We need a nitrogen-purged dry cabinet for electronics plants that store moisture-sensitive chips, reels and wafer boxes. Customers lose parts when storage gets damp or someone brings in static. They want to see the stock without opening up, and fetching one box shouldn't let all the dry gas out. Five shelves, each at least 1000 x 500 mm, 90 kg apiece with under 5 mm of sag, movable by hand in steps of 30 mm or less. Boxes run up to 450 mm wide and 150 mm high. It should hold any humidity we set from 5 to 50% RH, and get from 50% to 5% within an hour and a quarter. A power cut mustn't leave the full purge running into the room.

It gets rolled around loaded, through doorways 900 mm wide and 2030 mm high, then stands in a 1450 mm bay. Keep it under 200 kg empty. Customers have house nitrogen at 2 to 6 bar on 6 mm tube, and 110 V, 60 Hz with a standard C13 cord. Surfaces that goods touch must be 10^6 to 10^9 ohm, earthed through 1 megohm. IEC 61010-1 wants it to stand a 10 degree tilt and a 250 N push at the top. The floor brackets on site take two M12 bolts from below, 440 mm apart and 75 mm in from the back, adjustable from 100 to 140 mm high. The same shell must also take four of our desiccant dryers on its back; each needs a 340 x 206 mm opening and six M4 screws, three by two, at 180 and 230 mm pitch.

Plan on 300 a year at about $1,600 to build. We're a general metal-products firm with machining, tube bending, presses, welding, sheet work, painting and assembly, plus the usual suppliers for castings, mouldings, extrusions, rubber, glass, stampings and electronics.

**Design reasoning**

**What it has to carry and hold in**

I take 100 kg a shelf rather than 90, so five shelves bring 500 kg. With the cabinet at about 165 kg, 665 kg has to roll. By the usual rule three of the four castors must be rated for everything, so each needs about 222 kg. I choose antistatic 80 mm castors rated 230 kg. The front two have brakes.

The gas load is small in force but strict about leaks. The space inside is about 1.29 m³. At 55 L/min it is replaced once in 23 minutes, and a tenfold drop in humidity takes 2.3 such times, so about 54 minutes with perfect mixing. That fits the brief only if room air stays out, so tightness decides the construction.

**A welded shell**

A bolted aluminium frame with five loose panels is the first alternative. At this size those panels have about 22 m of edge to seal, and every anodised joint needs its own earth bond. A welded steel shell removes both problems. I fold the sides, back, floor and top from 1 mm DC01, with returns at the edges that lap for spot welds. At 300 a year, laser cutting and a press brake need no dedicated tools, which the $1,600 aim needs. The shape pays for it with corner reliefs, welded shut afterwards, and one bend radius for all the thin sheet.

The body is 1200 mm wide and 650 mm deep before the doors. A post boxes in each rear corner, and a rail stiffens the upper edge of the back. The floor is welded tight to the walls. Under it run two hat-section channels of 3 mm S355 with M12 weld nuts for castors, levelling feet and the site's two anchor bolts.

The dryers get their four openings in the back, with closed rivet nuts on the given pattern. On the nitrogen cabinet, plates cover them. Each plate seats on the rivet nuts' 1 mm heads and squeezes a 1.5 mm foam gasket to that height, so the screws can't overcrush it.

**How much front to open at once**

Two full-height doors would need less seal. But one of them would expose about three times the area of a door one tier high. I use six doors in three tiers. Each opening is 545 x 469 mm, which passes the 450 mm box easily. The price is about 13 m of gasket.

The door pans are identical. The handle sits at mid-height, so the same pan turned upside down serves the other side. It is a folded 1 mm pan with a 390 mm square window and 5 mm toughened glass. The glass stands on setting blocks between foam tapes, held by screwed strips, so a pane can be changed. A magnetic gasket on a separate welded frame meets the steel front, and a bought lift-and-turn handle with 3 mm of draw pulls it home.

Each door turns on two 8 mm stainless pins in bronze bushes, which also carry its earth path. The brackets' M5 screws go in from inside, through holes that allow 1.5 mm each way, so each door can be lined up on its own. A notch in each pivot plate stops the door at 220 degrees.

The doors need steel to close on at the middle. A fixed centre post would trap the 1136 mm shelves, so I screw the posts in from the front, two screws each. The screws lie between the two doors' gaskets.

**Shelves that move by hand**

Bolted brackets would need tools. Instead, four welded uprights of 1.5 mm S355 have slots at 25 mm pitch, and four hooked clips carry each shelf. The clips are small, with several bends, and 6,000 a year are needed, so here a stamping die earns its cost.

A shelf is a 1136 x 550 mm tray of 1 mm steel. Without ribs its section has about 12,500 mm⁴. At 90 kg over 1118 mm, 5WL³/384EI gives about 6 mm, which fails. Two hat ribs under the deck raise it to about 42,000 mm⁴, and the sag at 100 kg falls to about 2 mm. Ledges at the ends bring the ribs' load to the clips.

**Gas and control**

A steady 55 L/min would use 79 m³ of nitrogen a day, so I switch the main flow. After an in-line regulator set to 1 bar and a 2.2 mm orifice, the line splits. One branch always trickles 0.5 to 5 L/min to make up for leaks. The other passes a solenoid valve and a 5 to 50 L/min meter. The valve is shut without power, so only the trickle survives a power cut. The orifice limits the flow to an estimated 73 L/min however far the needles are opened.

Gas enters the right front upright 1485 mm above the ground, and the slots break up the jet. Dry nitrogen is slightly lighter than room air, so it fills downwards. Moist air leaves by a one-way valve low on the right wall. The humidity probe sits beside that valve, where the gas dries last.

The back belongs to the dryers, and on the roof the meters would be above eye level. So controls and gas parts go in an 80 mm deep box on the right side, with meters and keys facing forward. The box is built and leak-tested on the bench. Valve, regulator, meters, fittings and 12 V socket are all bought. So is the supply that plugs into the socket, a closed unit with a C14 inlet that lies outside the cabinet.

**Order of building**

Uprights go on the sides and nuts in the channels first. Then the shell is jigged, welded, sealed and powder coated with a dissipative coat, with threads and earth points masked. Castors, feet and the earth lead follow, then the gas box and wiring. Clips and shelves must go in before the centre posts. The glazed doors are hung and lined up next, and the plates close the back.

**Check against the brief**

- Doorway and bay: met. It is 1831 mm high and 1280 mm wide, or 1295 mm with a brake pedal swung out to the left. Depth is 712 mm from the rear screw heads to the brake pedals swung forward, with the loose earth lead tucked under. Bay walls that come forward of the doors would stop the left ones a little past 90 degrees.
- Mass: met. The parts add up to about 165 kg. Rolling loaded: missed on an uneven floor, to be tested on a level one. Three castors are rated 690 kg for 665 kg, a margin of only 4%. On an uneven floor the stiff shell can also rock onto two opposite castors, with about 333 kg on each, which is over their rating. So it needs a level floor when full, until it has 350 kg castors less than 140 mm high, where the site's brackets end. At the brief's 90 kg a shelf two castors take 308 kg each, which leaves 14%. Their wheel size, their stem and the room they swivel in have still to be worked out.
- Shelf size and steps: met, 1136 x 550 mm and 25 mm, though taking a shelf right out means undoing a centre post's two screws. Load and sag: to be tested; I estimate 2 mm, without the bending of the end ledges. In DC01 the clips' hooks would work close to yield, so they are stamped from S420MC, with at least 1.5 times DC01's yield.
- Boxes: met. The tightest shelf leaves 199 mm of height, above the lower cross rail. As set, the second and fourth shelves lie 51 to 56 mm below a rail's top, so boxes are lifted over it unless those shelves move up.
- Seeing the stock: met behind the six 390 mm square windows. Missed for low goods at the front of the second and fourth shelves, whose decks lie 95 and 90 mm below a window's edge. Those shelves must move up four slots, which leaves 155 mm for boxes. Gas lost at an open door: to be tested. One door bares a sixth of the front, but the space behind is a single volume.
- Drying time and low humidity settings: to be tested. The probe is good only to 3% RH, so a 5% setting may hold 8%; it needs a closer probe, or calibration near 5%. High settings: missed, as even 0.5 L/min halves the humidity in about 30 hours. The trickle needs its own valve, open without power, which the controller shuts at the set value. The line to the low meter has room for it, but the controller board drives only one valve, so a second output and its program have still to be worked out. Until then the low needle can be shut by hand at such settings, which also gives up the trickle in a power cut.
- Power cut: met; only the trickle goes on, set within its meter's 5 L/min. The manual makes it a condition of use that the room has ventilation, and an oxygen alarm that shuts off the house nitrogen, as the cabinet's own valve may be what has stuck open.
- Nitrogen: met; the inlet takes 6 mm tube, and the regulator, set to 1 bar, takes up to 10. Mains: met by the bought supply, for 100-240 V AC through its C14 inlet. Anchors: met; two M12 weld nuts sit 440 mm apart, 75 mm from the back, in a channel whose underside is 108 mm up. Dryers: met; each of the four openings is 340 x 206 mm, with six M4 rivet nuts at 180 and 230 mm pitch.
- Static: resistance of coat and panes to be tested. The earth lead has its 1 megohm, but a mains cord plugged into the shell would earth it directly as well. So the 12 V supply and its C14 inlet lie outside the cabinet, as one bought unit with reinforced insulation and an unearthed output. The shell is still to be tested for shock and, once anchored, for its resistance to earth. If the site's brackets bypass the 1 megohm, they must be insulated from the channel and the bolts. Plain glass can hold a charge when goods lean on it, so the panes have a dissipative film on their inner face, earthed to the retaining strips through conductive foam tape.
- Stability: missed when free-standing. Empty, with all doors open, I estimate 9.3 degrees and 132 N on its feet, and 7.4 degrees on castors. Anchored, the missing 118 N at 1.83 m acts against a 511 mm base, about 210 N per bolt. So it must be anchored in use, and IEC 61010-1 asks for the tilt and the push only of equipment that isn't fixed to the building. It must be rolled with its doors locked and heavy goods low; a 10 degree tilt on castors in that state is to be tested.
- Cost: not costed. Parts and hours have still to be priced against the $1,600. Common sheet, one door pan for both hands and one shell for both dryers serve it.

The model that follows doesn't have the stronger castors or the trickle's valve yet. Its release must wait for both, and for the other points left open above.

design.py (build123d, millimetres) builds the pieces and their assembly, and ends with product, the parts list, where each made piece names the folder of its shop programs. Its other words: bodies: what moves as one, the first standing still; joins: how the copies of a body hold; joints: a tree, each at 0 in the pose drawn; after: joints that move first; holds_by: the pair that keeps a setting, or hand, or load; stops: copies that meet at the end of a range; cables: drawn only; order: each copy with the way it comes from, and how far; show: about six seconds of the product at work; carries: the load of its use; yearly: how many are made in a year; spec: the ratings, loads, sizes and flows of such a product; turn: leaves its place by turning; harnesses: wires and cables with their ends, holds and runs, cut to length. Part 1 of 3:

FILE: design.py
"""Nitrogen ESD dry cabinet with six doors. The back faces -y, the doors +y; left and right are as seen from the doors."""
from build123d import *


# Shell
T, PLATE_T, UPRIGHT_T, BACKING_T, BASE_T, HINGE_T, CAM_T = 1, 1.5, 1.5, 2, 3, 3, 4  # panels, and the plates that carry more
BEND_R, RELIEF = 0.8, 2.5 * T  # inside radius, in thicknesses; from a bend's outer face to the end of its relief
WIDTH, DEPTH, HEIGHT, CLEARANCE = 1200, 650, 1831, 105
DOOR_T, DOOR_GAP = 20, 8  # the gasket fills the gap
HALF, FRONT = WIDTH / 2, DEPTH + DOOR_GAP + DOOR_T
TOP_H, TOP_LIP = 22, 18
SHELL_TOP = HEIGHT - TOP_H
REAR_RETURN, FRONT_RETURN, LIP = 25, 30, 20
OPENING = HALF - FRONT_RETURN
TIER, RAIL_H, STIFFENER = 545, 76, 7  # the stiffener is the lip of cross rails and posts
LEVELS = [SHELL_TOP - k * TIER for k in (3, 2, 1, 0)]  # floor, two cross rails, head
FLOOR_Z, FLOOR_FLANGE = LEVELS[0], 30
POST_W, POST_GAP, LUG_W, LUG_H, LUG_SCREW = 50, 1, 45, 26, 16
POST_H, PLINTH_H = TIER - RAIL_H - 2 * POST_GAP, 64
CLEAR_M4, CLEAR_M5, CLEAR_M12, PILOT = 4.5, 5.5, 12.5, 2.7  # holes
CLINCH_M4, RIVET_M4, STUD_M4, STANDOFF_M3, WELD_M12 = 5.4, 6, 4, 4.2, 14.8  # seats of nuts and studs; DIN 929 for the weld nut

# Blanking plates
PLATE_W, PLATE_H, PLATE_SCREWS, PORT = 376, 246, (180, 230, 3, 2), (340, 206)
PLATES = [(x, z) for z in (350, 1620) for x in (-300, 300)]
FOAM, RIVET_HEAD, RIVET_HEAD_T = 1.5, 9, 1  # the plates seat on the rivet nuts' heads, and the foam gives a third

# Uprights, shelves and clips
UPRIGHT_W, UPRIGHT_D, HAT_FOOT, SIDE_RAIL_H, CORNER_W = 36, 21, 12, 40, 42
UPRIGHT_X, UPRIGHT_H = HALF - T - UPRIGHT_D, SHELL_TOP - SIDE_RAIL_H - FLOOR_Z
REAR_UPRIGHT_Y, FRONT_UPRIGHT_Y = 85, 535
SLOT_W, SLOT_H, SLOT_PITCH, SLOTS, FIRST_SLOT = 18, 5.5, 25, 59, 57
SHELF_W, SHELF_D, SHELF_H, SHELF_LIP, SHELF_Y = 1136, 550, 20, 14, 330
SHELF_HOLE, SHELF_HOLES, RIB_W, RIB_Y, ROOF_RIBS = 15, (260, 140, 5, 4), 56, 125, (250, FRONT - 250)
RIB_H, LEDGE_W, EAR_W, EAR_H, EAR_PITCH = SHELF_H - 2 * T, SHELF_LIP - T, 8, 5, 20
CLIP_T, CLIP_W, CLIP_REACH, CLIP_BELLY, CLIP_LIP, CLIP_NECK, CLIP_BARB = 1.5, 17, 28, 19, 9, 3, 1.8
SHELVES = [FLOOR_Z + FIRST_SLOT + slot * SLOT_PITCH - SLOT_H / 2 + CLIP_NECK for slot in range(7, 52, 11)]

# Doors
CENTRE_GAP, TIER_GAP, FRAME_PLAY = 3, 15, 0.6
DOOR_W, DOOR_H = HALF - CENTRE_GAP / 2, TIER - TIER_GAP
WINDOW, WINDOW_R, WINDOW_X, PANE, PANE_T, TAPE_W = 390, 15, 29, 408, 5, 8
TAPE, TAPE_SET = 3, 2  # free and squeezed
BAR_H, BAR_WEB, BAR_SCREWS, BAR_SCREW_Y = PANE_T + 2 * TAPE_SET, PANE / 2 + 14, (-170, 170), PANE / 2 + 7
SETTING_BLOCKS = (-100, 100)
SEAL_W, SEAL_H, SEAL_X, SEAL_L, SEAL_S = 12, 10, -4, 580, 500
SEAL_FOOT, BELLOWS, POCKET = 4, 0.5, (10, 3.5)
PIN, PIN_IN, PIN_HEAD, BUSH_D, BUSH_FLANGE, END_PLAY = 8, 8, 10, 10, 1, 0.1
PIN_X, PIN_Y = HALF - PIN_IN, FRONT - PIN_IN
HINGE_L, LEAF_H, LEAF_SCREWS, LEAF_SCREW_Z, HINGE_FLOAT = 150, 20, (-30, 30), 12, 1.5  # a bracket floats on its screws, to line its door up
HINGE_X, HINGE_Z = HALF - HINGE_L / 2, TIER_GAP / 2 - 2 * HINGE_T - BUSH_FLANGE - END_PLAY  # a bracket's middle, and its outer face from its level
PIVOT_L, PIVOT_NOSE, DOOR_SWING = 100, 2, 220
HANDLE_X, HANDLE_D, HANDLE_FLATS, SPINDLE, SPINDLE_FLATS, CAM_REACH, CAM_W = 55, 22, 20, 8, 6, 45, 20
ESCUTCHEON, LEVER_T, DRAW = 3, 10, 3  # folding the lever draws the cam in by DRAW
LEVER_AT = Pos(0, 0, -ESCUTCHEON - (LEVER_T + DRAW) / 2) * Rot(0, 90, 0)
CAM_Z = FRONT - DEPTH + LIP

# Castors and feet
CHANNEL_W, CHANNEL_Y, CHANNEL_L, CASTOR_X, FOOT_X = 70, (75, DEPTH - 64), 1194, 495, 340
ANCHOR_X, PEDAL_REACH = 220, 120  # the site's floor brackets bolt to the rear channel; a pedal stands 28 out from the plinth
CASTOR_H, WHEEL_D, WHEEL_W, WHEEL_CORE, TRAIL, AXLE, FORK_GAP, SWIVEL_D = 108, 80, 32, 54, 30, 8, 36, 50
FOOT_D, PAD_H, FOOT_H, FOOT_TOP, STEM, STEM_PITCH, LOCK_NUT = 60, 10, 37, 143, 12, 1.75, 6
EARTH_CLIP, WASHER_T, WELD_NUT = (30, -25, 0), 0.75, 10

# Gas box on the right side; its places count from its lower front corner on the wall
BOX_AT, BOX_W, BOX_D, BOX_H = (-HALF, 535, 1340), 79, 330, 260
BOX_STUDS = [(y, z) for y in (-45, -285) for z in (55, 190)]
COVER_SCREWS, COVER_SCREW_X = (-40, 40 - BOX_D), -71
TUBE, BORE, SOCKET, COLLAR, FITTING_REACH, FITTING_GAP = 6, 4, 16, 4, 21, 30  # the gap leaves free tube, and room for a finger at each collar
HIGH_X, LOW_X, IN_Z, OUT_Z = -18, -62, 18, 94  # the two gas lines, and the meters' lower and upper ports
METER_W, METER_H, NOZZLE, SCALE_L, FLOAT_RISE = 28, 104, 22, 45, 62
VALVE_L, VALVE_SCREWS, PORT_FITTING, G18 = 40, (-13, 13), 19, 9.728
REGULATOR_L, ORIFICE = 46, 2.2  # at the regulator's 1 bar the orifice chokes at 73 L/min
VALVE_Y, OUT_TEE_Y = -NOZZLE - FITTING_GAP - PORT_FITTING - VALVE_L / 2, -NOZZLE - FITTING_GAP - FITTING_REACH
VALVE_MOUTH = VALVE_Y - VALVE_L / 2 - PORT_FITTING
IN_TEE_Y, REGULATOR_Y = VALVE_MOUTH - FITTING_GAP - FITTING_REACH, NOZZLE + FITTING_GAP + REGULATOR_L / 2 - BOX_D
BULKHEAD_Y, GLAND_Y = -146, -107
BOARD_W, BOARD_H, BOARD_T, BOARD_X, BOARD_Z, BOARD_HOLES, STANDOFF = 66, 96, 1.6, -40, 175, (56, 86, 2, 2), 10
DISPLAY, DISPLAY_Y, KEYS, KEY_Y, KEY_LEGS, KEY_H, KEY_CAP = (50, 19), 26, (-16, 0, 16), -32, (6.5, 4.5, 2, 2), 9.5, 10
POWER_PLUG, VALVE_PLUG, PROBE_PLUG = (-24, 4), (-24, -14), (24, -14)  # on the board's back
INLET_Z, INLET_L = 160, 20  # the 12 V socket
BOX_EARTHS, COVER_EARTH = [(-220, 140)], (-200, 160)  # a stud for each end of the cover's earth wire
BLEED_AT, BLEED_D, BLEED_BORE, DUCT_Z = (-HALF, SHELF_Y, 260), 32, 25, 1485  # the bore passes 55 L/min at 5 Pa
PROBE_AT, PROBE_TAB, PROBE_L = (-HALF, 390, 240), 2, 46  # the probe sits by the bleed valve, where the gas dries last

# Wiring
LEAD, EARTH_LEAD = 4.5, 3  # the probe's lead, and the lead that trails on the floor
FEED_X, FEED_KNEE, TIE_ALONG, TIE_TURN = 36, (-65, 114), 0.8, 45  # the feed tube stands off the wall as far as the tie, and so leaves the probe's lead room to bend
RING_T, TAB_T, TAB_L, COVER_TAB = 0.8, 0.8, 8, 6.3  # ring terminals and quick-connect tabs
NUT_ROOM = 12  # from a stud to what stands beside it, for the socket spanner
COIL_OUTLET, PROBE_BLOCK, PROBE_PITCH, PROBE_ENTRY = (0, 17, 38), 8, 5, 4
MOUNT_HOLE, MOUNT_H, TIE_MOUNTS = (7.9, 4.75), 4.6, ((-165, 179, 0), (-75, 179, 0), (-60, 125, 90), (-220, 105, 90))  # y, z and the turn of the wires from level, on the box's base
CLIP_BASE, LOWEST_CLIP, CLIP_PITCH, LEAD_CLIP_COUNT = 12, 290, 285, 5  # behind the gas upright, clear of shelves and goods
P_CLIP_X, P_CLIP_T, P_CLIP_REACH = -26, 1.2, 9.5  # it takes a pull on the earth lead off its ring

UP, DOWN = (Align.CENTER, Align.CENTER, Align.MIN), (Align.CENTER, Align.CENTER, Align.MAX)
TO_LEFT, TO_RIGHT, TO_REAR, TO_FRONT, FLIP = Rot(0, 90, 0), Rot(0, -90, 0), Rot(90, 0, 0), Rot(-90, 0, 0), Rot(180, 0, 0)  # where +z points


def section(*points, t=T, bend=BEND_R):
    """Folded sheet seen end-on. The points follow one face, and the metal lies to their left."""
    points = [Vector(p) for p in points]
    left = [Vector(0, 0, 1).cross(b - a).normalized() for a, b in zip(points, points[1:])]
    middle = [p + (a + b) / (1 + a.dot(b)) * t / 2 for p, a, b in zip(points, left[:1] + left, left + left[-1:])]
    with BuildSketch() as profile:
        with BuildLine():
            FilletPolyline(*middle, radius=(bend + 0.5) * t)
        trace(line_width=t)
    return profile.sketch


def channel(w, h, lip=0, t=T):
    """A U, or with lips a C, standing on its back."""
    points = [(-w / 2, h), (-w / 2, 0), (w / 2, 0), (w / 2, h)]
    return section((lip - w / 2, h), *points, (w / 2 - lip, h), t=t) if lip else section(*points, t=t)


def hat(w, h, foot=HAT_FOOT, t=T, bend=BEND_R):
    """A top-hat standing on its crown."""
    return section((-w / 2 - foot, h - t), (-w / 2, h - t), (-w / 2, 0), (w / 2, 0), (w / 2, h - t), (w / 2 + foot, h - t), t=t, bend=bend)


def tray(w, d, h, lip=0):
    """Four flanges folded up from z = 0, those at the ends of w with a lip. The corners are relieved; the welds that shut them aren't drawn"""
    with BuildPart() as part:
        for plane, profile, along in ((Plane.XZ, channel(w, h, lip), d), (Plane.YZ, channel(d, h), w)):
            with BuildSketch(plane):
                add(profile)
            extrude(amount=along / 2 - RELIEF, both=True)
        with BuildSketch(Plane.XY.offset(RELIEF)):  # between the reliefs the flanges nearly meet
            Rectangle(w, d)
            Rectangle(w - 2 * T, d - 2 * T, mode=Mode.SUBTRACT)
            with GridLocations(w, d, 2, 2):
                Rectangle(2.4 * T, 2.4 * T, mode=Mode.SUBTRACT)
        extrude(amount=h - (2 if lip else 1) * RELIEF)
    return part.part


# ---- Shell
def make_back():
    middle = (SHELL_TOP + CLEARANCE) / 2
    with BuildPart() as back:
        add(tray(WIDTH - 2 * REAR_RETURN, SHELL_TOP - CLEARANCE, LIP))
        with BuildSketch(), Locations(*[(x, middle - z) for x, z in PLATES]):
            RectangleRounded(*PORT, 5)
            with GridLocations(*PLATE_SCREWS):
                Circle(RIVET_M4 / 2)
        extrude(amount=T, mode=Mode.SUBTRACT)
    return back.part


def side(hand):
    outline = [(-hand * x, y) for x, y in ((REAR_RETURN, LIP), (REAR_RETURN, 0), (0, 0), (0, DEPTH), (FRONT_RETURN, DEPTH), (FRONT_RETURN, DEPTH - LIP))]
    with BuildPart() as panel:
        with BuildSketch(Plane.XY.offset(CLEARANCE)):
            add(section(*outline[::hand]))
        extrude(amount=SHELL_TOP - CLEARANCE)
    return panel.part


def make_left_side():
    return side(1)


def make_right_side():
    with BuildPart() as panel:
        add(side(-1))
        with BuildSketch(Plane.YZ):
            with Locations(BOX_AT[1:]):
                with Locations((BULKHEAD_Y, OUT_Z), (GLAND_Y, OUT_Z)):
                    Circle(CLEAR_M12 / 2)
                with Locations(*BOX_STUDS):
                    Circle(STUD_M4 / 2)
            with Locations(BLEED_AT[1:]):
                Circle(BLEED_D / 2 + 0.25)
            with Locations(PROBE_AT[1:]):
                Circle(STUD_M4 / 2)
        extrude(amount=T, mode=Mode.SUBTRACT)
    return panel.part


def make_top():
    return tray(WIDTH, FRONT - T, TOP_H, TOP_LIP)  # its rear flange stands on the back's upper one


def make_floor():
    """It reaches to a weld's gap from every wall and lip, and is welded tight to them."""
    edge, skirt, gap = HALF - T, CLEARANCE + T - FLOOR_Z, 0.2
    rear_lips, front_lip = HALF - REAR_RETURN, OPENING + T / 2
    with BuildPart() as floor:
        with BuildSketch(Plane.XZ.offset(-3 * T)):
            add(section((edge, -FLOOR_FLANGE), (edge, 0), (-edge, 0), (-edge, -FLOOR_FLANGE)))
        extrude(amount=5 * T - DEPTH)
        with BuildSketch(Plane.YZ):
            add(section((LIP, 0), (T, 0), (T, -FLOOR_FLANGE)))
        extrude(amount=rear_lips - 2 * T, both=True)
        with BuildSketch(Plane.YZ):
            add(section((DEPTH - LIP, skirt), (DEPTH, skirt), (DEPTH, 0), (DEPTH - LIP, 0)))
        extrude(amount=OPENING - gap, both=True)
        with BuildSketch():  # slits for the lips of sides and back
            with GridLocations(2 * rear_lips, 0, 2, 1):
                Rectangle(2 * (T + gap), 2 * (LIP + gap))
                Rectangle(4 * T, 2 * (T + RELIEF))
            with Locations((0, DEPTH)), GridLocations(2 * front_lip, 0, 2, 1):
                Rectangle(T + 2 * gap, 2 * (LIP + gap))
        extrude(amount=-T, mode=Mode.SUBTRACT)
        with BuildSketch():  # tongues into the sides' returns
            for y, start in ((3 * T, rear_lips + 2 * T), (DEPTH - 3 * T, OPENING + 2 * T)):
                with Locations((0, y)), GridLocations(edge - RELIEF + start, 0, 2, 1):
                    Rectangle(edge - RELIEF - start, 2 * (2 * T - gap))
        extrude(amount=-T)
    return floor.part


def make_base_channel():
    with BuildPart() as base:
        with BuildSketch(Plane.YZ):
            add(hat(CHANNEL_W, FLOOR_Z - T - CASTOR_H, 18, BASE_T, 2))
        extrude(amount=CHANNEL_L / 2, both=True)
        with Locations(*[(s * x, 0) for s in (-1, 1) for x in (CASTOR_X, FOOT_X, ANCHOR_X)]):
            Hole(WELD_M12 / 2)
        with Locations((0, 0), (P_CLIP_X, P_CLIP_REACH)):  # for the earth lead's ring and its clip
            Hole(STUD_M4 / 2)
        with Locations((0, DEPTH - CHANNEL_Y[1])), GridLocations(2 * OPENING + T, 0, 2, 1):  # slits for the sides' lips
            Box(5, 2 * LIP + 1, CASTOR_H, align=UP, mode=Mode.SUBTRACT)
    return base.part


def rail(height, *rows, lip=0):
    """A shallow tray between the sides' lips, its face to the doors; the hinges' screws pass it at these heights."""
    with BuildPart() as part:
        with Locations(TO_REAR * Rot(0, 0, 90)):
            add(tray(height, 2 * OPENING, LIP, lip))
        with BuildSketch(Plane.XZ), Locations(*[(s * HINGE_X + x, z) for s in (-1, 1) for x in LEAF_SCREWS for z in rows]):
            Circle(5 / 2 + HINGE_FLOAT)
        extrude(amount=T, mode=Mode.SUBTRACT)
    return part.part


def make_cross_rail():
    return rail(RAIL_H, -HINGE_Z - LEAF_SCREW_Z, HINGE_Z + LEAF_SCREW_Z, lip=STIFFENER)


def make_end_rail():
    return rail(RAIL_H / 2, HINGE_Z + LEAF_SCREW_Z - RAIL_H / 4)


def make_soffit():
    """It closes the top's overhang from lip to lip."""
    with BuildPart() as soffit:
        Box(WIDTH - 2 * TOP_LIP - 1, FRONT - T - DEPTH + LIP, T, align=(Align.CENTER, Align.MIN, Align.MIN))
    return soffit.part


def make_centre_post():
    """It goes on from the front, and its screws lie between the two doors' gaskets."""
    with BuildPart() as post:
        with BuildSketch():
            add(channel(POST_W, LIP - RELIEF), rotation=180)
        extrude(amount=POST_H / 2, both=True)
        with BuildSketch():  # the lips stop short of the lugs
            add(channel(POST_W, LIP, STIFFENER), rotation=180)
        extrude(amount=POST_H / 2 - LUG_H - 2, both=True)
        with BuildSketch(Plane.XZ), GridLocations(0, TIER - RAIL_H - 2 * LUG_SCREW, 1, 2):
            Circle(CLEAR_M5 / 2)
        extrude(amount=T, mode=Mode.SUBTRACT)
    return post.part


def make_post_lug():
    """It stands on a rail, one sheet behind its face, and so sets the post flush."""
    with BuildPart() as lug:
        with BuildSketch(Plane.YZ):
            add(section((2 * T - LIP, 0), (-T, 0), (-T, LUG_H), t=BACKING_T))
        extrude(amount=LUG_W / 2, both=True)
        with BuildSketch(Plane.XZ), Locations((0, LUG_SCREW)):
            Circle(CLINCH_M4 / 2)
        extrude(amount=T + BACKING_T, mode=Mode.SUBTRACT)
    return lug.part


def make_post_seal():
    """It fills the joint between post and rail, where the gaskets cross it."""
    with BuildPart() as seal:
        with Locations((0, -1, POST_GAP / 2)):
            Box(POST_W, 2, 2)
    return seal.part


def make_plinth():
    deep = FRONT - DEPTH
    with BuildPart() as plinth:
        with BuildSketch(Plane.YZ):  # its lower flange laps under the floor
            add(section((-deep - LIP, 0), (0, 0), (0, PLINTH_H), (-deep, PLINTH_H)))
        extrude(amount=OPENING - 2, both=True)
        with BuildSketch(Plane.XY.offset(RELIEF)):
            add(channel(WIDTH, deep), rotation=180)
        extrude(amount=PLINTH_H - 2 * RELIEF)
    return plinth.part


def make_side_rail():
    with BuildPart() as part:
        with BuildSketch(Plane.XZ):
            add(channel(SIDE_RAIL_H, UPRIGHT_D), rotation=-90)
        extrude(amount=DEPTH / 2 - LIP - 2, both=True)
    return part.part


def make_rear_rail():
    with BuildPart() as part:
        with BuildSketch(Plane.YZ), Locations((0, SIDE_RAIL_H / 2 - T)):
            add(channel(SIDE_RAIL_H - 2 * T, LIP - T), rotation=90)
        extrude(amount=HALF - CORNER_W, both=True)
    return part.part


def make_corner_post():
    """It boxes in the joint between back and side."""
    with BuildPart() as post:
        with BuildSketch():
            add(section((-T, LIP + T), (-CORNER_W, LIP + T), (-CORNER_W, T)))
        extrude(amount=UPRIGHT_H / 2, both=True)
    return post.part


def make_upright():
    with BuildPart() as upright:
        with BuildSketch():
            add(hat(UPRIGHT_W, UPRIGHT_D, t=UPRIGHT_T, bend=1.5), rotation=-90)
        extrude(amount=UPRIGHT_H)
        with BuildSketch(Plane.YZ), Locations(*[(0, FIRST_SLOT + k * SLOT_PITCH) for k in range(SLOTS)]):
            Rectangle(SLOT_W, SLOT_H)
        extrude(amount=UPRIGHT_T, mode=Mode.SUBTRACT)
    return upright.part


def make_gas_upright():
    """The tube ends in the right front upright, whose nearest slots break the jet. The light dry gas fills from the top down, and drives moist air out at the bleed valve."""
    with BuildPart() as upright:
        add(make_upright())
        with BuildSketch(Plane.XZ.offset(-UPRIGHT_W / 2)), Locations((UPRIGHT_D / 2, DUCT_Z - FLOOR_Z)):
            Circle(TUBE / 2 + 1)
        extrude(amount=UPRIGHT_T, mode=Mode.SUBTRACT)
    return upright.part


def blanking(thickness, holes, window=None):
    with BuildPart() as part:
        with BuildSketch():
            RectangleRounded(PLATE_W, PLATE_H, 2)
            if window:
                RectangleRounded(*window, 5, mode=Mode.SUBTRACT)
            with GridLocations(*PLATE_SCREWS):
                Circle(holes / 2, mode=Mode.SUBTRACT)
        extrude(amount=thickness)
    return part.part


def make_blanking_plate():
    return blanking(PLATE_T, CLEAR_M4)


def make_plate_gasket():
    """It sticks to the plate, and comes off with it."""
    return blanking(FOAM, RIVET_HEAD + 0.5, PORT)


# ---- Shelves
def make_shelf():
    with BuildPart() as shelf:
        add(tray(SHELF_D, SHELF_W, SHELF_H, SHELF_LIP), rotation=(0, 0, 90))
        with GridLocations(*SHELF_HOLES):
            Hole(SHELF_HOLE / 2)
    return shelf.part


def make_rib():
    with BuildPart() as rib:
        with BuildSketch(Plane.YZ):
            add(hat(RIB_W, RIB_H))
        extrude(amount=SHELF_W / 2 - 3 * T, both=True)
        Hole(PILOT / 2)  # a drain
    return rib.part


def make_shelf_ledge():
    """The lip at a shelf's end carries the ribs to the clips. It is an angle of its own, welded in after the ribs"""
    with BuildPart() as ledge:
        with BuildSketch(Plane.XZ):
            add(section((-LEDGE_W, 0), (0, 0), (0, LEDGE_W)))
        extrude(amount=SHELF_D / 2 - SHELF_LIP - 1, both=True)
        for leg in (Rot(0, 0, 0), Rot(0, 90, 0) * Pos(0, 0, -T)):  # two ears flank the rear clip's lip; each leg has them, to serve either end
            with Locations(leg * Pos(-LEDGE_W - EAR_H / 2, REAR_UPRIGHT_Y - SHELF_Y)), GridLocations(0, EAR_PITCH, 1, 2):
                Box(EAR_H, EAR_W, T, align=UP)
    return ledge.part


def make_shelf_clip():
    """Two hooked cheeks hang in one slot and carry the shelf on z = 0; the barbs pull, the heels push, and the belly's tail stands in the slot below."""
    low, root, barb, middle = -SLOT_PITCH - CLIP_NECK, CLIP_REACH - CLIP_BELLY, -CLIP_NECK - CLIP_BARB, CLIP_T / 2
    with BuildPart() as clip:
        with BuildSketch(Plane.YZ), Locations((0, low)):
            add(channel(CLIP_W, -low, CLIP_W / 2 - 0.2, CLIP_T))  # the cheeks turn in to make a seat
        extrude(amount=CLIP_REACH, both=True)
        with BuildSketch(Plane.XZ):  # the cheeks' outline
            with Locations((root, low + CLIP_BELLY)):
                Circle(CLIP_BELLY)
                Rectangle(CLIP_BELLY, CLIP_BELLY, align=Align.MIN)
            Rectangle(CLIP_REACH - 2 * CLIP_T, -low - 2.5 * CLIP_T, align=(Align.MIN, Align.MAX), mode=Mode.INTERSECT)
            Polygon((0, low), (root, low), (root, 0), (-5.5, 0), (-5.5, barb), (-UPRIGHT_T, barb), (-UPRIGHT_T, -CLIP_NECK), (0, -CLIP_NECK), align=None)
            Polygon((0, -CLIP_NECK), (0, low + 6), (0.5, -CLIP_NECK), align=None, mode=Mode.SUBTRACT)  # room for the coat
        extrude(amount=CLIP_W, both=True, mode=Mode.INTERSECT)
        with BuildSketch(Plane.XZ):  # tail, belly and lip
            with BuildLine():
                FilletPolyline((-4, low + middle), (CLIP_REACH - middle, low + middle), (CLIP_REACH - middle, CLIP_LIP), radius=CLIP_BELLY - 2 * CLIP_T)
            trace(line_width=CLIP_T)
        extrude(amount=CLIP_W / 2 - 2.2 * CLIP_T, both=True)
    return clip.part


# ---- Doors: the face lies on z = 0, the inside toward +z, the hinge at +x
def make_door():
    with BuildPart() as door:
        add(tray(DOOR_W, DOOR_H, DOOR_T - 2))
        with BuildSketch():
            with Locations((HANDLE_X - CENTRE_GAP / 2 - DOOR_W / 2, 0)):  # the handle's cut-out, 22 with flats of 20
                Circle(HANDLE_D / 2 + 0.2)
                Rectangle(HANDLE_FLATS + 0.3, DOOR_H, mode=Mode.INTERSECT)
            with Locations((WINDOW_X, 0)):
                RectangleRounded(WINDOW, WINDOW, WINDOW_R)
        extrude(amount=T, mode=Mode.SUBTRACT)
        with Locations(Pos(DOOR_W / 2 - PIN_IN, 0, PIN_IN) * TO_REAR):
            Cylinder(PIN / 2, DOOR_H, mode=Mode.SUBTRACT)
    return door.part


def make_seal_frame():
    """The land for the gasket. The brake can't return so wide a lip on the door itself"""
    w, h, flange = DOOR_W - 2 * (T + FRAME_PLAY), DOOR_H - 2 * (T + FRAME_PLAY), 6
    with BuildPart() as frame:
        add(tray(w, h, flange))
        with BuildSketch(Plane.XY.offset(flange)), GridLocations(w - T, h - 100, 2, 2):  # four feet stand on the door's skin, and set its height
            Rectangle(T, 20)
        extrude(amount=DOOR_T - T - flange)
        with BuildSketch(), Locations((SEAL_X, 0)):
            RectangleRounded(SEAL_L - 2 * (SEAL_W + SEAL_FOOT), SEAL_S - 2 * (SEAL_W + SEAL_FOOT), 0.5)
        extrude(amount=T, mode=Mode.SUBTRACT)
    return frame.part


def make_glazing_bar():
    with BuildPart() as bar:
        with BuildSketch(Plane.YZ):
            add(section((BAR_WEB + HAT_FOOT, T), (BAR_WEB, T), (BAR_WEB, BAR_H), (PANE / 2 + 2, BAR_H)))
        extrude(amount=PANE / 2, both=True)
        with Locations(*[(x, BAR_SCREW_Y) for x in BAR_SCREWS]):
            Hole(PILOT / 2)
    return bar.part


def make_retaining_strip():
    """Each strip runs past the end of the next one."""
    inner, outer = PANE / 2 - TAPE_W, BAR_WEB + 2 * T
    with BuildPart() as strip:
        with BuildSketch(Plane.YZ.offset(0.5 - inner)):
            add(section((outer, RELIEF), (outer, BAR_H + T), (inner, BAR_H + T)))
        extrude(amount=inner + outer - 0.5)
        with BuildSketch(Plane.XY.offset(BAR_H)), Locations(*[(x, BAR_SCREW_Y) for x in BAR_SCREWS]):
            SlotOverall(10, 4)
        extrude(amount=T, mode=Mode.SUBTRACT)
    return strip.part


def make_pane():
    with BuildPart() as pane:
        Box(PANE, PANE, PANE_T, align=UP)
    return pane.part


def make_glazing_tape():
    with BuildPart() as tape:
        Box(PANE, PANE, TAPE)
        Box(PANE - 2 * TAPE_W, PANE - 2 * TAPE_W, TAPE, mode=Mode.SUBTRACT)
    return tape.part


def make_setting_block():
    with BuildPart() as block:
        Box(40, BAR_WEB - T - PANE / 2, TAPE_SET + PANE_T, align=(Align.CENTER, Align.MAX, Align.MIN))
    return block.part


def make_door_gasket():
    """A frame with heat-welded mitres, whose foot hooks over the seal frame's inner edge. It is drawn free; the shut door flattens its bellows by 2.
    The magnet and the skin of 0.5 round it are drawn as one bar"""
    height, edge = SEAL_H - POCKET[1] + BELLOWS, -SEAL_W - SEAL_FOOT
    with BuildSketch() as profile:
        with Locations((-SEAL_W / 2, SEAL_H - POCKET[1] / 2)):
            RectangleRounded(*POCKET, 0.8)
        with Locations((-SEAL_W / 2, height / 2)):
            SlotOverall(SEAL_W, height)
            SlotOverall(SEAL_W - 2 * BELLOWS, height - 2 * BELLOWS, mode=Mode.SUBTRACT)
        Polygon((edge - 1, -T - 1), (-SEAL_W, -T - 1), (-SEAL_W, -T), (edge, -T), (edge, 0), (-SEAL_W / 2, 0), (-SEAL_W / 2, BELLOWS), (edge - 1, BELLOWS), align=None)
    with BuildPart() as gasket:
        for turn, (length, across) in enumerate(((SEAL_L, SEAL_S), (SEAL_S, SEAL_L)) * 2):
            strip = extrude(Plane.YZ * profile.sketch, length / 2, both=True, mode=Mode.PRIVATE)
            for s in (-1, 1):
                strip = split(strip, Plane((s * length / 2, 0, 0), z_dir=(-s, 1, 0)), mode=Mode.PRIVATE)
            add(Rot(0, 0, 90 * turn) * Pos(0, across / 2) * strip)
    return gasket.part


def make_hinge_bracket():
    """One bracket serves all four corners. Its leaf lies on the rail, clear of the gasket, and the end of its bend is the door's stop."""
    reach = PIN_Y - DEPTH
    with BuildPart() as bracket:
        with BuildSketch(Plane.YZ):
            add(section((PIN_IN, 0), (-reach, 0), (-reach, -LEAF_H), t=HINGE_T, bend=1))
        extrude(amount=HINGE_L / 2, both=True)
        fillet(bracket.edges().filter_by(Axis.Z).group_by(Axis.Y)[-1], PIN_IN - 2)
        with Locations((0, -reach, -2 * HINGE_T - BUSH_FLANGE)), GridLocations(HINGE_L, 0, 2, 1):  # room for the open door's skin
            Box(2 * HINGE_T, 2 * HINGE_T, LEAF_H, align=DOWN, mode=Mode.SUBTRACT)
        with GridLocations(HINGE_L - 2 * PIN_IN, 0, 2, 1):
            Hole(BUSH_D / 2)
        with Locations(*[Pos(x, -reach, -LEAF_SCREW_Z) * TO_FRONT for x in LEAF_SCREWS]):
            Cylinder(5 / 2, HINGE_T, align=UP, mode=Mode.SUBTRACT)  # M5
    return bracket.part


def make_hinge_backing():
    """It lies behind the rail, under the heads of a bracket's screws."""
    with BuildPart() as backing:
        with BuildSketch():
            RectangleRounded(2 * LEAF_SCREWS[1] + 20, LEAF_H - HINGE_T, 2)
            with Locations(*[(x, 0) for x in LEAF_SCREWS]):
                Circle(CLEAR_M5 / 2, mode=Mode.SUBTRACT)
        extrude(amount=BACKING_T)
    return backing.part


def make_pivot_plate():
    """It is welded on the door's edge round the pin, with the door's face toward +y. Fully open, its notch lies flat on the end of the bracket."""
    with BuildPart() as plate:
        with BuildSketch() as outline:
            with Locations((PIN_IN, PIN_IN + PIVOT_NOSE)):
                RectangleRounded(PIVOT_L, DOOR_T + PIVOT_NOSE, 4, align=Align.MAX)
            with Locations(Rot(0, 0, DOOR_SWING) * Pos(PIN_IN, DEPTH - PIN_Y + 1.5 * HINGE_T)):
                Rectangle(DOOR_T, DOOR_T, align=Align.MAX, mode=Mode.SUBTRACT)
            fillet(outline.vertices().sort_by_distance((-15, 6))[0], 0.5)
            Circle(PIN / 2, mode=Mode.SUBTRACT)
        extrude(amount=HINGE_T / 2, both=True)
    return plate.part


PIN_RUN, PIN_SEAT, SEAT_L, JOURNAL_L, HEAD_T, PIN_CHAMFER = PIN - 0.06, PIN + 0.04, T + HINGE_T, BUSH_FLANGE + HINGE_T + END_PLAY, 1.5, 0.3


def make_hinge_pin():
    """It is pressed from inside the door through the flange and the pivot plate."""
    with BuildPart() as pin:
        Cylinder(PIN_HEAD / 2, HEAD_T, align=UP)
        Cylinder(PIN_SEAT / 2, SEAT_L, align=DOWN)
        Cylinder(PIN_RUN / 2, SEAT_L + JOURNAL_L, align=DOWN)
        chamfer(pin.edges().sort_by(Axis.Z)[0], PIN_CHAMFER)
    return pin.part


def make_bush():
    return sleeve(15, PIN, BUSH_FLANGE, BUSH_D, HINGE_T)


def make_handle_housing():
    """Its gaskets, its spring and the catch of its lever aren't drawn"""
    with BuildPart() as housing:
        with BuildSketch():
            Circle(HANDLE_D / 2)
            Rectangle(HANDLE_FLATS, HANDLE_D, mode=Mode.INTERSECT)
        extrude(amount=14)
        Cylinder(8, 30, align=UP)
        with BuildSketch(), Locations((0, -45)):
            RectangleRounded(32, 130, 10)
        extrude(amount=-ESCUTCHEON)
        Hole(6.05)
    return housing.part


def make_handle_spindle():
    """The cam is clamped on its thread between two nuts, which set the grip."""
    with BuildPart() as spindle:
        with Locations((0, 0, -ESCUTCHEON)):
            Cylinder(6, 36, align=UP)
            Box(8, 6, LEVER_T - 2, align=DOWN)
        with Locations(LEVER_AT):
            Cylinder(3, 8)
            Cylinder(1.5, 24)
        with BuildSketch():
            Circle(SPINDLE / 2)
            Rectangle(SPINDLE, SPINDLE_FLATS, mode=Mode.INTERSECT)
        extrude(amount=CAM_Z + 14)
    return spindle.part


def make_handle_lever():
    """Its heel is an eccentric: folded down, it stands at dead centre on the housing and pulls the spindle out."""
    front = -ESCUTCHEON - LEVER_T
    with BuildPart() as lever:
        with BuildSketch(Plane.YZ):
            with Locations((0, front + LEVER_T / 2)):
                SlotOverall(LEVER_T, LEVER_T - DRAW, rotation=90)
            Polygon((0, front), (0, -ESCUTCHEON), (-60, -ESCUTCHEON), (-96, front + 3), (-96, front), align=None)  # a finger goes under its tip
        extrude(amount=12, both=True)
        fillet(lever.edges().filter_by(Axis.Z).group_by(Axis.Y)[0], 2)
        Box(8.2, 12, 3 * LEVER_T, mode=Mode.SUBTRACT)
        with Locations(LEVER_AT):
            Hole(1.55)
        with Locations((0, -45, front)):  # the lock's plug and keyway
            Cylinder(7, 1, mode=Mode.SUBTRACT)
            Box(1.6, 8, 10, mode=Mode.SUBTRACT)
    return lever.part


def make_handle_nut():
    return nut(HANDLE_D, 27, 4)


def make_cam():
    """It turns clear behind the centre post, and only then is drawn onto its lip."""
    with BuildPart() as cam:
        with BuildSketch():
            with Locations((CAM_W / 2, 0)):
                RectangleRounded(CAM_REACH + CAM_W / 2, CAM_W, 4, align=(Align.MAX, Align.CENTER))
        extrude(amount=CAM_T)
        with BuildSketch():
            Circle(SPINDLE / 2 + 0.15)
            Rectangle(CAM_W, SPINDLE_FLATS + 0.3, mode=Mode.INTERSECT)
        extrude(amount=CAM_T, mode=Mode.SUBTRACT)
    return cam.part


# ---- Castors, feet and earth lead
AXLE_AT = Pos(0, -TRAIL, WHEEL_D / 2 - CASTOR_H) * TO_LEFT
PEDAL_AT = Pos(0, -17, -17) * TO_LEFT


def make_castor_head():
    with BuildPart() as head:
        with BuildSketch():  # for the spanner
            RegularPolygon(23, 6, major_radius=False)
        extrude(amount=-6)
        with Locations((0, 0, 4)):
            Cylinder(STEM / 2, 28)
        with Locations((0, 0, -9.4)):  # the king pin's riveted end
            Cylinder(9, 2, align=DOWN)
    return head.part


def make_castor_fork():
    with BuildPart() as fork:
        with BuildSketch(Plane.YZ):
            with Locations((0, -6.2)):
                Rectangle(SWIVEL_D, 16, align=(Align.CENTER, Align.MAX))
            with Locations((-TRAIL, AXLE_AT.position.Z)):
                Circle(11)
            make_hull()
        extrude(amount=FORK_GAP / 2 + 3, both=True)
        with Locations((0, 0, -9.2)):
            Box(FORK_GAP, 2 * WHEEL_D, CASTOR_H, align=DOWN, mode=Mode.SUBTRACT)
            Cylinder(SWIVEL_D / 2, 3, align=UP)
            Cylinder(STEM / 2 + 0.1, 3, align=UP, mode=Mode.SUBTRACT)
        with Locations(AXLE_AT):
            Cylinder(AXLE / 2, FORK_GAP)
            with Locations((0, 0, FORK_GAP / 2 + 4), (0, 0, -FORK_GAP / 2 - 4)):
                Cylinder(7, 4)
    return fork.part


def make_braked_fork():
    with BuildPart() as fork:
        add(make_castor_fork())
        with Locations(PEDAL_AT):
            Cylinder(2, FORK_GAP)
    return fork.part


def make_brake_pedal():
    """Trodden down, it bears on the tyre; the catch that keeps it there isn't drawn"""
    with BuildPart() as pedal:
        with BuildSketch(Plane.YZ):
            add(section((-PEDAL_REACH, -29), (-62, -29), (PEDAL_AT.position.Y, PEDAL_AT.position.Z - 1), t=2))
        extrude(amount=FORK_GAP / 2 - 0.2, both=True)
        with Locations(PEDAL_AT):
            Cylinder(4, FORK_GAP - 0.4)
            Hole(2.1)
    return pedal.part


def make_castor_wheel():
    with BuildPart() as wheel:
        Cylinder(WHEEL_CORE / 2, WHEEL_W - 4)
        Cylinder(9, FORK_GAP - 0.4)
        Hole(AXLE / 2 + 0.1)
    return wheel.part


def make_castor_tyre():
    with BuildPart() as tyre:
        Cylinder(WHEEL_D / 2, WHEEL_W)
        fillet(tyre.edges().filter_by(GeomType.CIRCLE), 7)
        Hole(WHEEL_CORE / 2)
    return tyre.part


def make_foot():
    with BuildPart() as foot:
        with BuildSketch(Plane.XZ):
            Polygon((0, PAD_H), (FOOT_D / 2, PAD_H), (FOOT_D / 2, 17), (12, 29), (STEM / 2, 29), (STEM / 2, FOOT_TOP), (0, FOOT_TOP), align=None)
        revolve()
        fillet(foot.edges().filter_by(GeomType.CIRCLE).group_by(SortBy.RADIUS)[-1].sort_by(Axis.Z)[-1], 6)
        with BuildSketch(Plane.XY.offset(FOOT_H)):
            RegularPolygon(8.5, 6, major_radius=False)
        extrude(amount=PAD_H - FOOT_H)
    return foot.part


def make_foot_pad():
    with BuildPart() as pad:
        Cylinder(FOOT_D / 2 - 1, PAD_H, align=UP)
        fillet(pad.edges().sort_by(Axis.Z)[0], 3)
    return pad.part


def make_p_clip():
    """It is drawn shut, with the lead along y."""
    r = EARTH_LEAD / 2
    with BuildPart() as clip:
        with BuildSketch(Plane.XZ):
            Rectangle(P_CLIP_REACH + 5, 2 * P_CLIP_T, align=Align.MIN)
            with Locations((0, r + P_CLIP_T)):
                Circle(r + P_CLIP_T)
                Circle(r, mode=Mode.SUBTRACT)
        extrude(amount=5, both=True)
        fillet(clip.edges().filter_by(Axis.Z).group_by(Axis.X)[-1], 4)
        with Locations((P_CLIP_REACH, 0)):
            Hole(2.2)
    return clip.part


def make_earth_clip():
    """A crocodile clip; its boot holds the lead's 1 megohm resistor."""
    with BuildPart() as clip:
        with BuildSketch(Plane.YZ):
            Polygon((0, 0), (0, 7), (-12, 10), (-26, 8), (-48, 3), (-48, 0), align=None)
        extrude(amount=4, both=True)
        fillet(clip.edges().filter_by(Axis.X), 1)
    return clip.part


# ---- Gas box and what it holds
BOARD_AT = Pos(BOARD_X, -STANDOFF - BOARD_T, BOARD_Z) * TO_FRONT * Rot(0, 0, 180)  # its parts face the front wall
INLET_AT = Pos(BOARD_X, -BOX_D, INLET_Z) * TO_REAR


def make_gas_box():
    with BuildPart() as box:
        with Locations(Pos(0, -BOX_D / 2, BOX_H / 2) * TO_RIGHT):
            add(tray(BOX_H, BOX_D, BOX_W - 0.5))
        with BuildSketch(Plane.YZ):  # base
            with Locations(*BOX_STUDS):
                Circle(CLEAR_M4 / 2)
            with Locations(*BOX_EARTHS):
                Circle(STUD_M4 / 2)
            with Locations(*[Location((y, z), turn) for y, z, turn in TIE_MOUNTS]):
                Rectangle(*MOUNT_HOLE)
            with Locations((BULKHEAD_Y, OUT_Z), (GLAND_Y, OUT_Z)):
                Circle(CLEAR_M12 / 2)
        extrude(amount=-T, mode=Mode.SUBTRACT)
        with BuildSketch(Plane.XZ):  # front
            with Locations(*[(x, z) for x in (HIGH_X, LOW_X) for z in (IN_Z, OUT_Z)]):
                Circle(CLEAR_M12 / 2)
            with Locations((BOARD_X, BOARD_Z)):
                with GridLocations(*BOARD_HOLES):
                    Circle(STANDOFF_M3 / 2)
                with Locations(*[(x, KEY_Y) for x in KEYS]):
                    Circle(KEY_CAP / 2 + 0.4)
                with Locations((0, DISPLAY_Y)):
                    RectangleRounded(*DISPLAY, 1)
        extrude(amount=T, mode=Mode.SUBTRACT)
        with BuildSketch(Plane.XZ.offset(BOX_D)):  # rear
            with Locations((LOW_X, IN_Z), (BOARD_X, INLET_Z)):  # nitrogen and 12 V
                Circle(CLEAR_M12 / 2)
        extrude(amount=-T, mode=Mode.SUBTRACT)
        with Locations(*[(HIGH_X, VALVE_Y + y, 0) for y in VALVE_SCREWS]):
            Cylinder(CLEAR_M4 / 2, 3 * T, mode=Mode.SUBTRACT)
        with Locations(*[(COVER_SCREW_X, y) for y in COVER_SCREWS]):
            Hole(CLINCH_M4 / 2)
    return box.part


def make_box_cover():
    with BuildPart() as cover:
        with BuildSketch(Plane.XZ), Locations((-BOX_W - T, BOX_H / 2)):
            add(channel(BOX_H + 2 * T + 0.4, 17), rotation=-90)
        extrude(amount=BOX_D)
        with Locations(*[(COVER_SCREW_X, y) for y in COVER_SCREWS]):
            Hole(CLEAR_M4 / 2)
        with BuildSketch(Plane.YZ.offset(-BOX_W)):
            with Locations((-BOX_D / 2, 45), (-BOX_D / 2, BOX_H - 45)), GridLocations(10, 0, 9, 1):
                SlotOverall(30, 3, rotation=90)  # vents for heat and stray gas
            with Locations(COVER_EARTH):
                Circle(STUD_M4 / 2)
        extrude(amount=-T, mode=Mode.SUBTRACT)
    return cover.part


def make_board():
    with BuildPart() as board:
        Box(BOARD_W, BOARD_H, BOARD_T, align=UP)
        with GridLocations(*BOARD_HOLES):
            Hole(1.6)
        with Locations(*[(x, KEY_Y) for x in KEYS]), GridLocations(*KEY_LEGS):
            Hole(0.55)
    return board.part


def make_key():
    with BuildPart() as key:
        Box(6, 6, 3.5, align=UP)
        with Locations((0, 0, 3.5)):
            with GridLocations(4.6, 4.6, 2, 2):
                Cylinder(0.4, 0.2, align=UP)
            Cylinder(1.85, 2.6, mode=Mode.SUBTRACT)
        with GridLocations(*KEY_LEGS):
            Box(0.5, 0.7, 1.3, align=UP)
            Box(0.3, 0.7, 3.5, align=DOWN)
    return key.part


def make_key_button():
    with BuildPart() as button:
        with Locations((0, 0, 2.7)):
            Cylinder(1.75, KEY_H - 2.7, align=UP)
    return button.part


def make_key_cap():
    """It lies nearly flush in the wall, so that a sleeve doesn't work it."""
    with BuildPart() as cap:
        with Locations((0, 0, KEY_H + 1)):
            Cylinder(KEY_CAP / 2, 5, align=DOWN)
        fillet(cap.edges().sort_by(Axis.Z)[-1], 0.5)
        Cylinder(1.75, KEY_H, align=UP, mode=Mode.SUBTRACT)
    return cap.part


def make_display_window():
    with BuildPart() as window:
        with BuildSketch():
            RectangleRounded(DISPLAY[0] + 14, DISPLAY[1] + 8, 3)
        extrude(amount=1)
    return window.part


def make_power_socket():
    """Only 12 V enters the cabinet, so that no mains cord earths the shell past its 1 megohm."""
    with BuildPart() as socket:
        Cylinder(8, 3, align=UP)
        Cylinder(STEM / 2, INLET_L, align=DOWN)
        with Locations((0, 0, 3)):
            Cylinder(2.8, 12, align=DOWN, mode=Mode.SUBTRACT)
        with Locations((0, 0, -9)):  # the pin
            Cylinder(1.05, 9, align=UP)
    return socket.part


def make_earth_tab():
    """A DIN 46244 tab, 6.3 x 0.8: the cover's earth wire is plugged on before the cover is shut."""
    with BuildPart() as tab:
        with BuildSketch(Plane.XZ):
            add(section((0, 0), (NUT_ROOM + TAB_T / 2, 0), (NUT_ROOM + TAB_T / 2, TAB_L + 2), t=TAB_T))
        extrude(amount=COVER_TAB / 2, both=True)
        Cylinder(4, TAB_T, align=UP)
        Hole(2.15)
    return tab.part


def make_tie_mount():
    """It is pressed in from behind, flush with the sheet. The wires lie along x on its bridge, and the tie passes under it."""
    with BuildPart() as mount:
        with Locations((0, 0, -T)):
            Box(*MOUNT_HOLE, T + MOUNT_H, align=UP)
        chamfer(mount.edges().group_by(Axis.Z)[-1], 0.8)
        with Locations((0, 0, 0.8)):
            Box(5, MOUNT_HOLE[1], 1.9, align=UP, mode=Mode.SUBTRACT)
    return mount.part


def make_flowmeter():
    """The lower nozzle lies on the y axis. Gas passes the needle's seat, and lifts the float in the tapered bore."""
    span = OUT_Z - IN_Z
    with BuildPart() as meter:
        with Locations((0, METER_W / 2, span / 2)):
            Box(METER_W, METER_W, METER_H)
        with Locations(TO_REAR, Pos(0, 0, span) * TO_REAR):
            Cylinder(6, NOZZLE, align=UP)
            Cylinder(BORE / 2, METER_W, mode=Mode.SUBTRACT)
            Cylinder(BORE / 2, NOZZLE, align=UP, mode=Mode.SUBTRACT)
            with Locations((0, 0, NOZZLE)):
                Cylinder(TUBE / 2, SOCKET, align=DOWN, mode=Mode.SUBTRACT)
        with Locations(Pos(0, 10, 0) * TO_FRONT):  # the needle's chamber
            Cylinder(4, METER_W, align=UP, mode=Mode.SUBTRACT)
        with Locations((0, METER_W / 2, 0)):
            Cylinder(BORE / 2, 12, align=UP, mode=Mode.SUBTRACT)
            with Locations((0, 0, 12)):
                Cone(2.7, 4, span - 10, align=UP, mode=Mode.SUBTRACT)
        with Locations(*[(7, METER_W, 20 + k * SCALE_L / 9) for k in range(10)]):  # scale
            Box(8, 0.6, 0.6, mode=Mode.SUBTRACT)
    return meter.part


def make_needle():
    with BuildPart() as needle:
        with BuildSketch(Plane.XZ):
            Polygon((0, -2), (1, -2), (2, 0), (2, 8), (4, 8), (4, 20), (8, 20), (8, 34), (0, 34), align=None)
        revolve()
        with Locations((0, 0, 27)), PolarLocations(8.3, 10):
            Cylinder(1, 14, mode=Mode.SUBTRACT)
    return needle.part


def make_float():
    with BuildPart() as ball:
        Sphere(2.5)
    return ball.part


def make_valve_body():
    """The ports lie on the y axis. Gas enters at -y, rises into the chamber, and leaves down through the seat."""
    with BuildPart() as valve:
        with Locations((0, 0, T - IN_Z)):
            Box(22, VALVE_L, IN_Z + 13, align=UP)
            with Locations(*[(0, y) for y in VALVE_SCREWS]):
                Cylinder(2, 9, align=UP, mode=Mode.SUBTRACT)
        with Locations((0, 0, 14)):  # coil
            Box(22, 28, 32, align=UP)
        with Locations(Pos(COIL_OUTLET) * TO_FRONT):  # the bush of its two leads
            Cylinder(3.5, 3, align=DOWN)
        with Locations(Pos(0, VALVE_L / 2, 0) * TO_REAR, Pos(0, -VALVE_L / 2, 0) * TO_FRONT):  # G1/8
            Cylinder(G18 / 2, 8, align=UP, mode=Mode.SUBTRACT)
        with Locations(Pos(0, -2, 0) * TO_FRONT, Pos(0, -4.5, 0) * TO_REAR):
            Cylinder(BORE / 2, 16, align=UP, mode=Mode.SUBTRACT)
        with Locations((0, 0), (0, -6.5)):
            Cylinder(BORE / 2, 7, align=UP, mode=Mode.SUBTRACT)
        with Locations((0, 0, 7)):
            Cylinder(9, 5, align=UP, mode=Mode.SUBTRACT)
            Cylinder(4.1, 22, align=UP, mode=Mode.SUBTRACT)
    return valve.part


def make_valve_plunger():
    with BuildPart() as plunger:
        with Locations((0, 0, 7)):
            Cylinder(4, 20, align=UP)
    return plunger.part


def fitting(thread, length, flats, proud, sockets):
    """A hexagon that seats on z = 0, a thread below it, and push-in sockets for 6 mm tube."""
    with BuildPart() as part:
        with BuildSketch():
            RegularPolygon(flats / 2, 6, major_radius=False)
        extrude(amount=4)
        Cylinder(5.8, proud, align=UP)
        Cylinder(thread / 2, length, align=DOWN)
        Hole(BORE / 2)
        with Locations(*[Pos(0, 0, proud), Pos(0, 0, -length) * FLIP][:sockets]):
            Cylinder(6, COLLAR, align=DOWN, mode=Mode.SUBTRACT)
            Cylinder(4.2, COLLAR, align=DOWN)  # the release collar
            Cylinder(5.2, COLLAR / 2, align=DOWN)
            Cylinder(TUBE / 2, SOCKET, align=DOWN, mode=Mode.SUBTRACT)
    return part.part


def make_bulkhead():
    return fitting(12, NOZZLE, 17, 14, 2)


def make_port_fitting():  # G1/8
    return fitting(G18, 6, 13, PORT_FITTING, 1)


def make_bleed_valve():
    return sleeve(BLEED_D + 8, BLEED_BORE, 14, BLEED_D, 10)


def make_tee():
    arms = TO_FRONT, TO_REAR, TO_LEFT
    with BuildPart() as tee:
        Box(13, 13, 13)
        with Locations(*arms):
            Cylinder(6, FITTING_REACH, align=UP)
        with Locations(*arms):
            Cylinder(BORE / 2, FITTING_REACH, align=UP, mode=Mode.SUBTRACT)
            with Locations((0, 0, FITTING_REACH)):
                Cylinder(TUBE / 2, SOCKET, align=DOWN, mode=Mode.SUBTRACT)
        Box(BORE + 1, BORE + 1, BORE + 1, mode=Mode.SUBTRACT)
    return tee.part


def make_regulator():
    """It hangs in the line; the piston and spring in its dome aren't drawn"""
    with BuildPart() as regulator:
        Cylinder(7, 26, align=UP)
        with Locations(TO_FRONT):
            Cylinder(6.5, REGULATOR_L)
        with Locations(*[way * Pos(0, 0, REGULATOR_L / 2) for way in (TO_FRONT, TO_REAR)]):
            Cylinder(TUBE / 2, SOCKET, align=DOWN, mode=Mode.SUBTRACT)
            Cylinder(BORE / 2, REGULATOR_L, align=DOWN, mode=Mode.SUBTRACT)
    return regulator.part


def make_restrictor():
    return sleeve(BORE, ORIFICE, 8)


def hose(*points, radius=0):
    with BuildPart() as part:
        with BuildLine() as path:
            FilletPolyline(*points, radius=radius) if radius else Line(*points)
        with BuildSketch(Plane(points[0], z_dir=Vector(points[1]) - Vector(points[0]))):
            Circle(TUBE / 2)
            Circle(BORE / 2, mode=Mode.SUBTRACT)
        sweep(path=path.wire())
    return part.part


def make_short_tube():
    return hose((0, SOCKET, 0), (0, -SOCKET - FITTING_GAP, 0))


def make_branch_tube():
    run = -FITTING_GAP - FITTING_REACH
    return hose((0, SOCKET, 0), (0, run, 0), (LOW_X - HIGH_X + FITTING_REACH - SOCKET, run, 0), radius=20)


def make_bypass_tube():
    return hose((0, SOCKET - NOZZLE, 0), (0, IN_TEE_Y + FITTING_REACH - SOCKET, 0))


def make_outlet_tube():
    return hose((LOW_X, OUT_TEE_Y - FITTING_REACH + SOCKET, 0), (LOW_X, BULKHEAD_Y, 0), (SOCKET - 14 - T, BULKHEAD_Y, 0), radius=30)


DUCT_AT = Vector(T + UPRIGHT_D / 2, FRONT_UPRIGHT_Y - UPRIGHT_W / 2 - BOX_AT[1], DUCT_Z - BOX_AT[2])
FEED = [Vector(NOZZLE - SOCKET - T, BULKHEAD_Y, OUT_Z), Vector(FEED_X, BULKHEAD_Y, OUT_Z), Vector(FEED_X, *FEED_KNEE), DUCT_AT - (0, 18, 0), DUCT_AT + (0, 12, 0)]
TIE_AT = Plane(FEED[1] + (FEED[2] - FEED[1]) * TIE_ALONG, x_dir=(FEED[2] - FEED[1]).cross(Vector(1, 0, 0)), z_dir=FEED[2] - FEED[1]).location * Rot(0, 0, TIE_TURN)
TIED_LEAD = Pos((TUBE + LEAD) / 2, 0)


def make_feed_tube():
    return hose(*FEED, radius=15)


def make_cable_tie():
    """It is drawn tight round the tube and the probe's lead."""
    with BuildPart() as tie:
        for strap, mode in ((1, Mode.ADD), (0, Mode.SUBTRACT)):
            with BuildSketch():
                Circle(TUBE / 2 + strap)
                with Locations(TIED_LEAD):
                    Circle(LEAD / 2 + strap)
                make_hull()
            extrude(amount=1.25, both=True, mode=mode)
        with Locations(TIED_LEAD * Pos(0, LEAD / 2 + 0.8)):
            Box(5, 3.6, 4.7, align=(Align.CENTER, Align.MIN, Align.CENTER))
    return tie.part


def make_lead_clip():
    """The lead lies along x, and snaps in from above."""
    with BuildPart() as clip:
        Box(CLIP_BASE, CLIP_BASE, 1, align=UP)
        with Locations((0, 0, LEAD / 2 + 1)):
            Box(8, LEAD + 2.4, LEAD + 2)
            Cylinder(LEAD / 2, 8, rotation=(0, 90, 0), mode=Mode.SUBTRACT)
            Box(8, 0.7 * LEAD, LEAD, align=UP, mode=Mode.SUBTRACT)
    return clip.part


def make_grommet():
    with BuildPart() as grommet:
        Cylinder(6, UPRIGHT_T + 3)
        Cylinder(6, UPRIGHT_T, mode=Mode.SUBTRACT)
        Cylinder(TUBE / 2 + 1, UPRIGHT_T)
        Hole(TUBE / 2)
    return grommet.part


def make_gland():
    """The seal in its cap grips the lead, and keeps the gas in."""
    with BuildPart() as gland:
        with BuildSketch():
            RegularPolygon(7.5, 6, major_radius=False)
        extrude(amount=3.5)
        Cylinder(6, 8, align=DOWN)
        Cylinder(6, 22, align=UP)
        with Locations((0, 0, 5.5)):
            Cylinder(8.3, 12, align=UP)
        Hole(LEAD / 2)
        Cylinder(3.25, 24, mode=Mode.SUBTRACT)
    return gland.part


def make_probe():
    """Its lead ends in screw terminals: the bare end passes the gland, and the probe comes off by itself."""
    with BuildPart() as probe:
        Box(2 * NUT_ROOM, 14, PROBE_TAB, align=UP)
        Hole(CLEAR_M4 / 2)
        with Locations((NUT_ROOM + PROBE_L / 2, 0, 13)):
            Box(PROBE_L, 26, 13, align=DOWN)
            with GridLocations(6, 0, 6, 1):  # vents
                Box(2, 18, 6, mode=Mode.SUBTRACT)
        with Locations((NUT_ROOM + PROBE_L + PROBE_BLOCK / 2, 0)), GridLocations(0, PROBE_PITCH, 1, 3):  # 5 V, data, 0 V
            Box(PROBE_BLOCK, PROBE_PITCH, 10, align=UP)
            with Locations(Pos(PROBE_BLOCK / 2, 0, PROBE_ENTRY) * TO_LEFT):
                Cylinder(1.5, 6, align=DOWN, mode=Mode.SUBTRACT)
            with Locations((0, 0, 10)):  # the screws' wells
                Cylinder(1.75, 2, align=DOWN, mode=Mode.SUBTRACT)
    return probe.part


# ---- Fasteners
def screw(d, length, head_d, head_h, point=0):
    with BuildPart() as part:
        Cylinder(head_d / 2, head_h, align=UP)
        fillet(part.edges().sort_by(Axis.Z)[-1], 0.7 * head_h)
        Cylinder(d / 2, length, align=DOWN)
        if point:
            chamfer(part.edges().sort_by(Axis.Z)[0], point)
        with Locations((0, 0, head_h)), PolarLocations(0, 2, angular_range=180):
            Box(d, d / 5, head_h, mode=Mode.SUBTRACT)
    return part.part


def nut(d, flats, height):
    with BuildPart() as part:
        with BuildSketch():
            RegularPolygon(flats / 2, 6, major_radius=False)
            Circle(d / 2, mode=Mode.SUBTRACT)
        extrude(amount=height)
    return part.part


def sleeve(d, bore, height, shank=0, shank_h=0):
    with BuildPart() as part:
        Cylinder(d / 2, height, align=UP)
        if shank:
            Cylinder(shank / 2, shank_h, align=DOWN)
        Hole(bore / 2)
    return part.part


def make_hinge_screw():
    with BuildPart() as part:
        Cylinder(4.75, 2.75, align=UP)
        fillet(part.edges().sort_by(Axis.Z)[-1], 2.3)
        Cylinder(2.5, 8, align=DOWN)
        with BuildSketch(Plane.XY.offset(2.75)):
            RegularPolygon(1.5, 6, major_radius=False)
        extrude(amount=-2, mode=Mode.SUBTRACT)
    return part.part
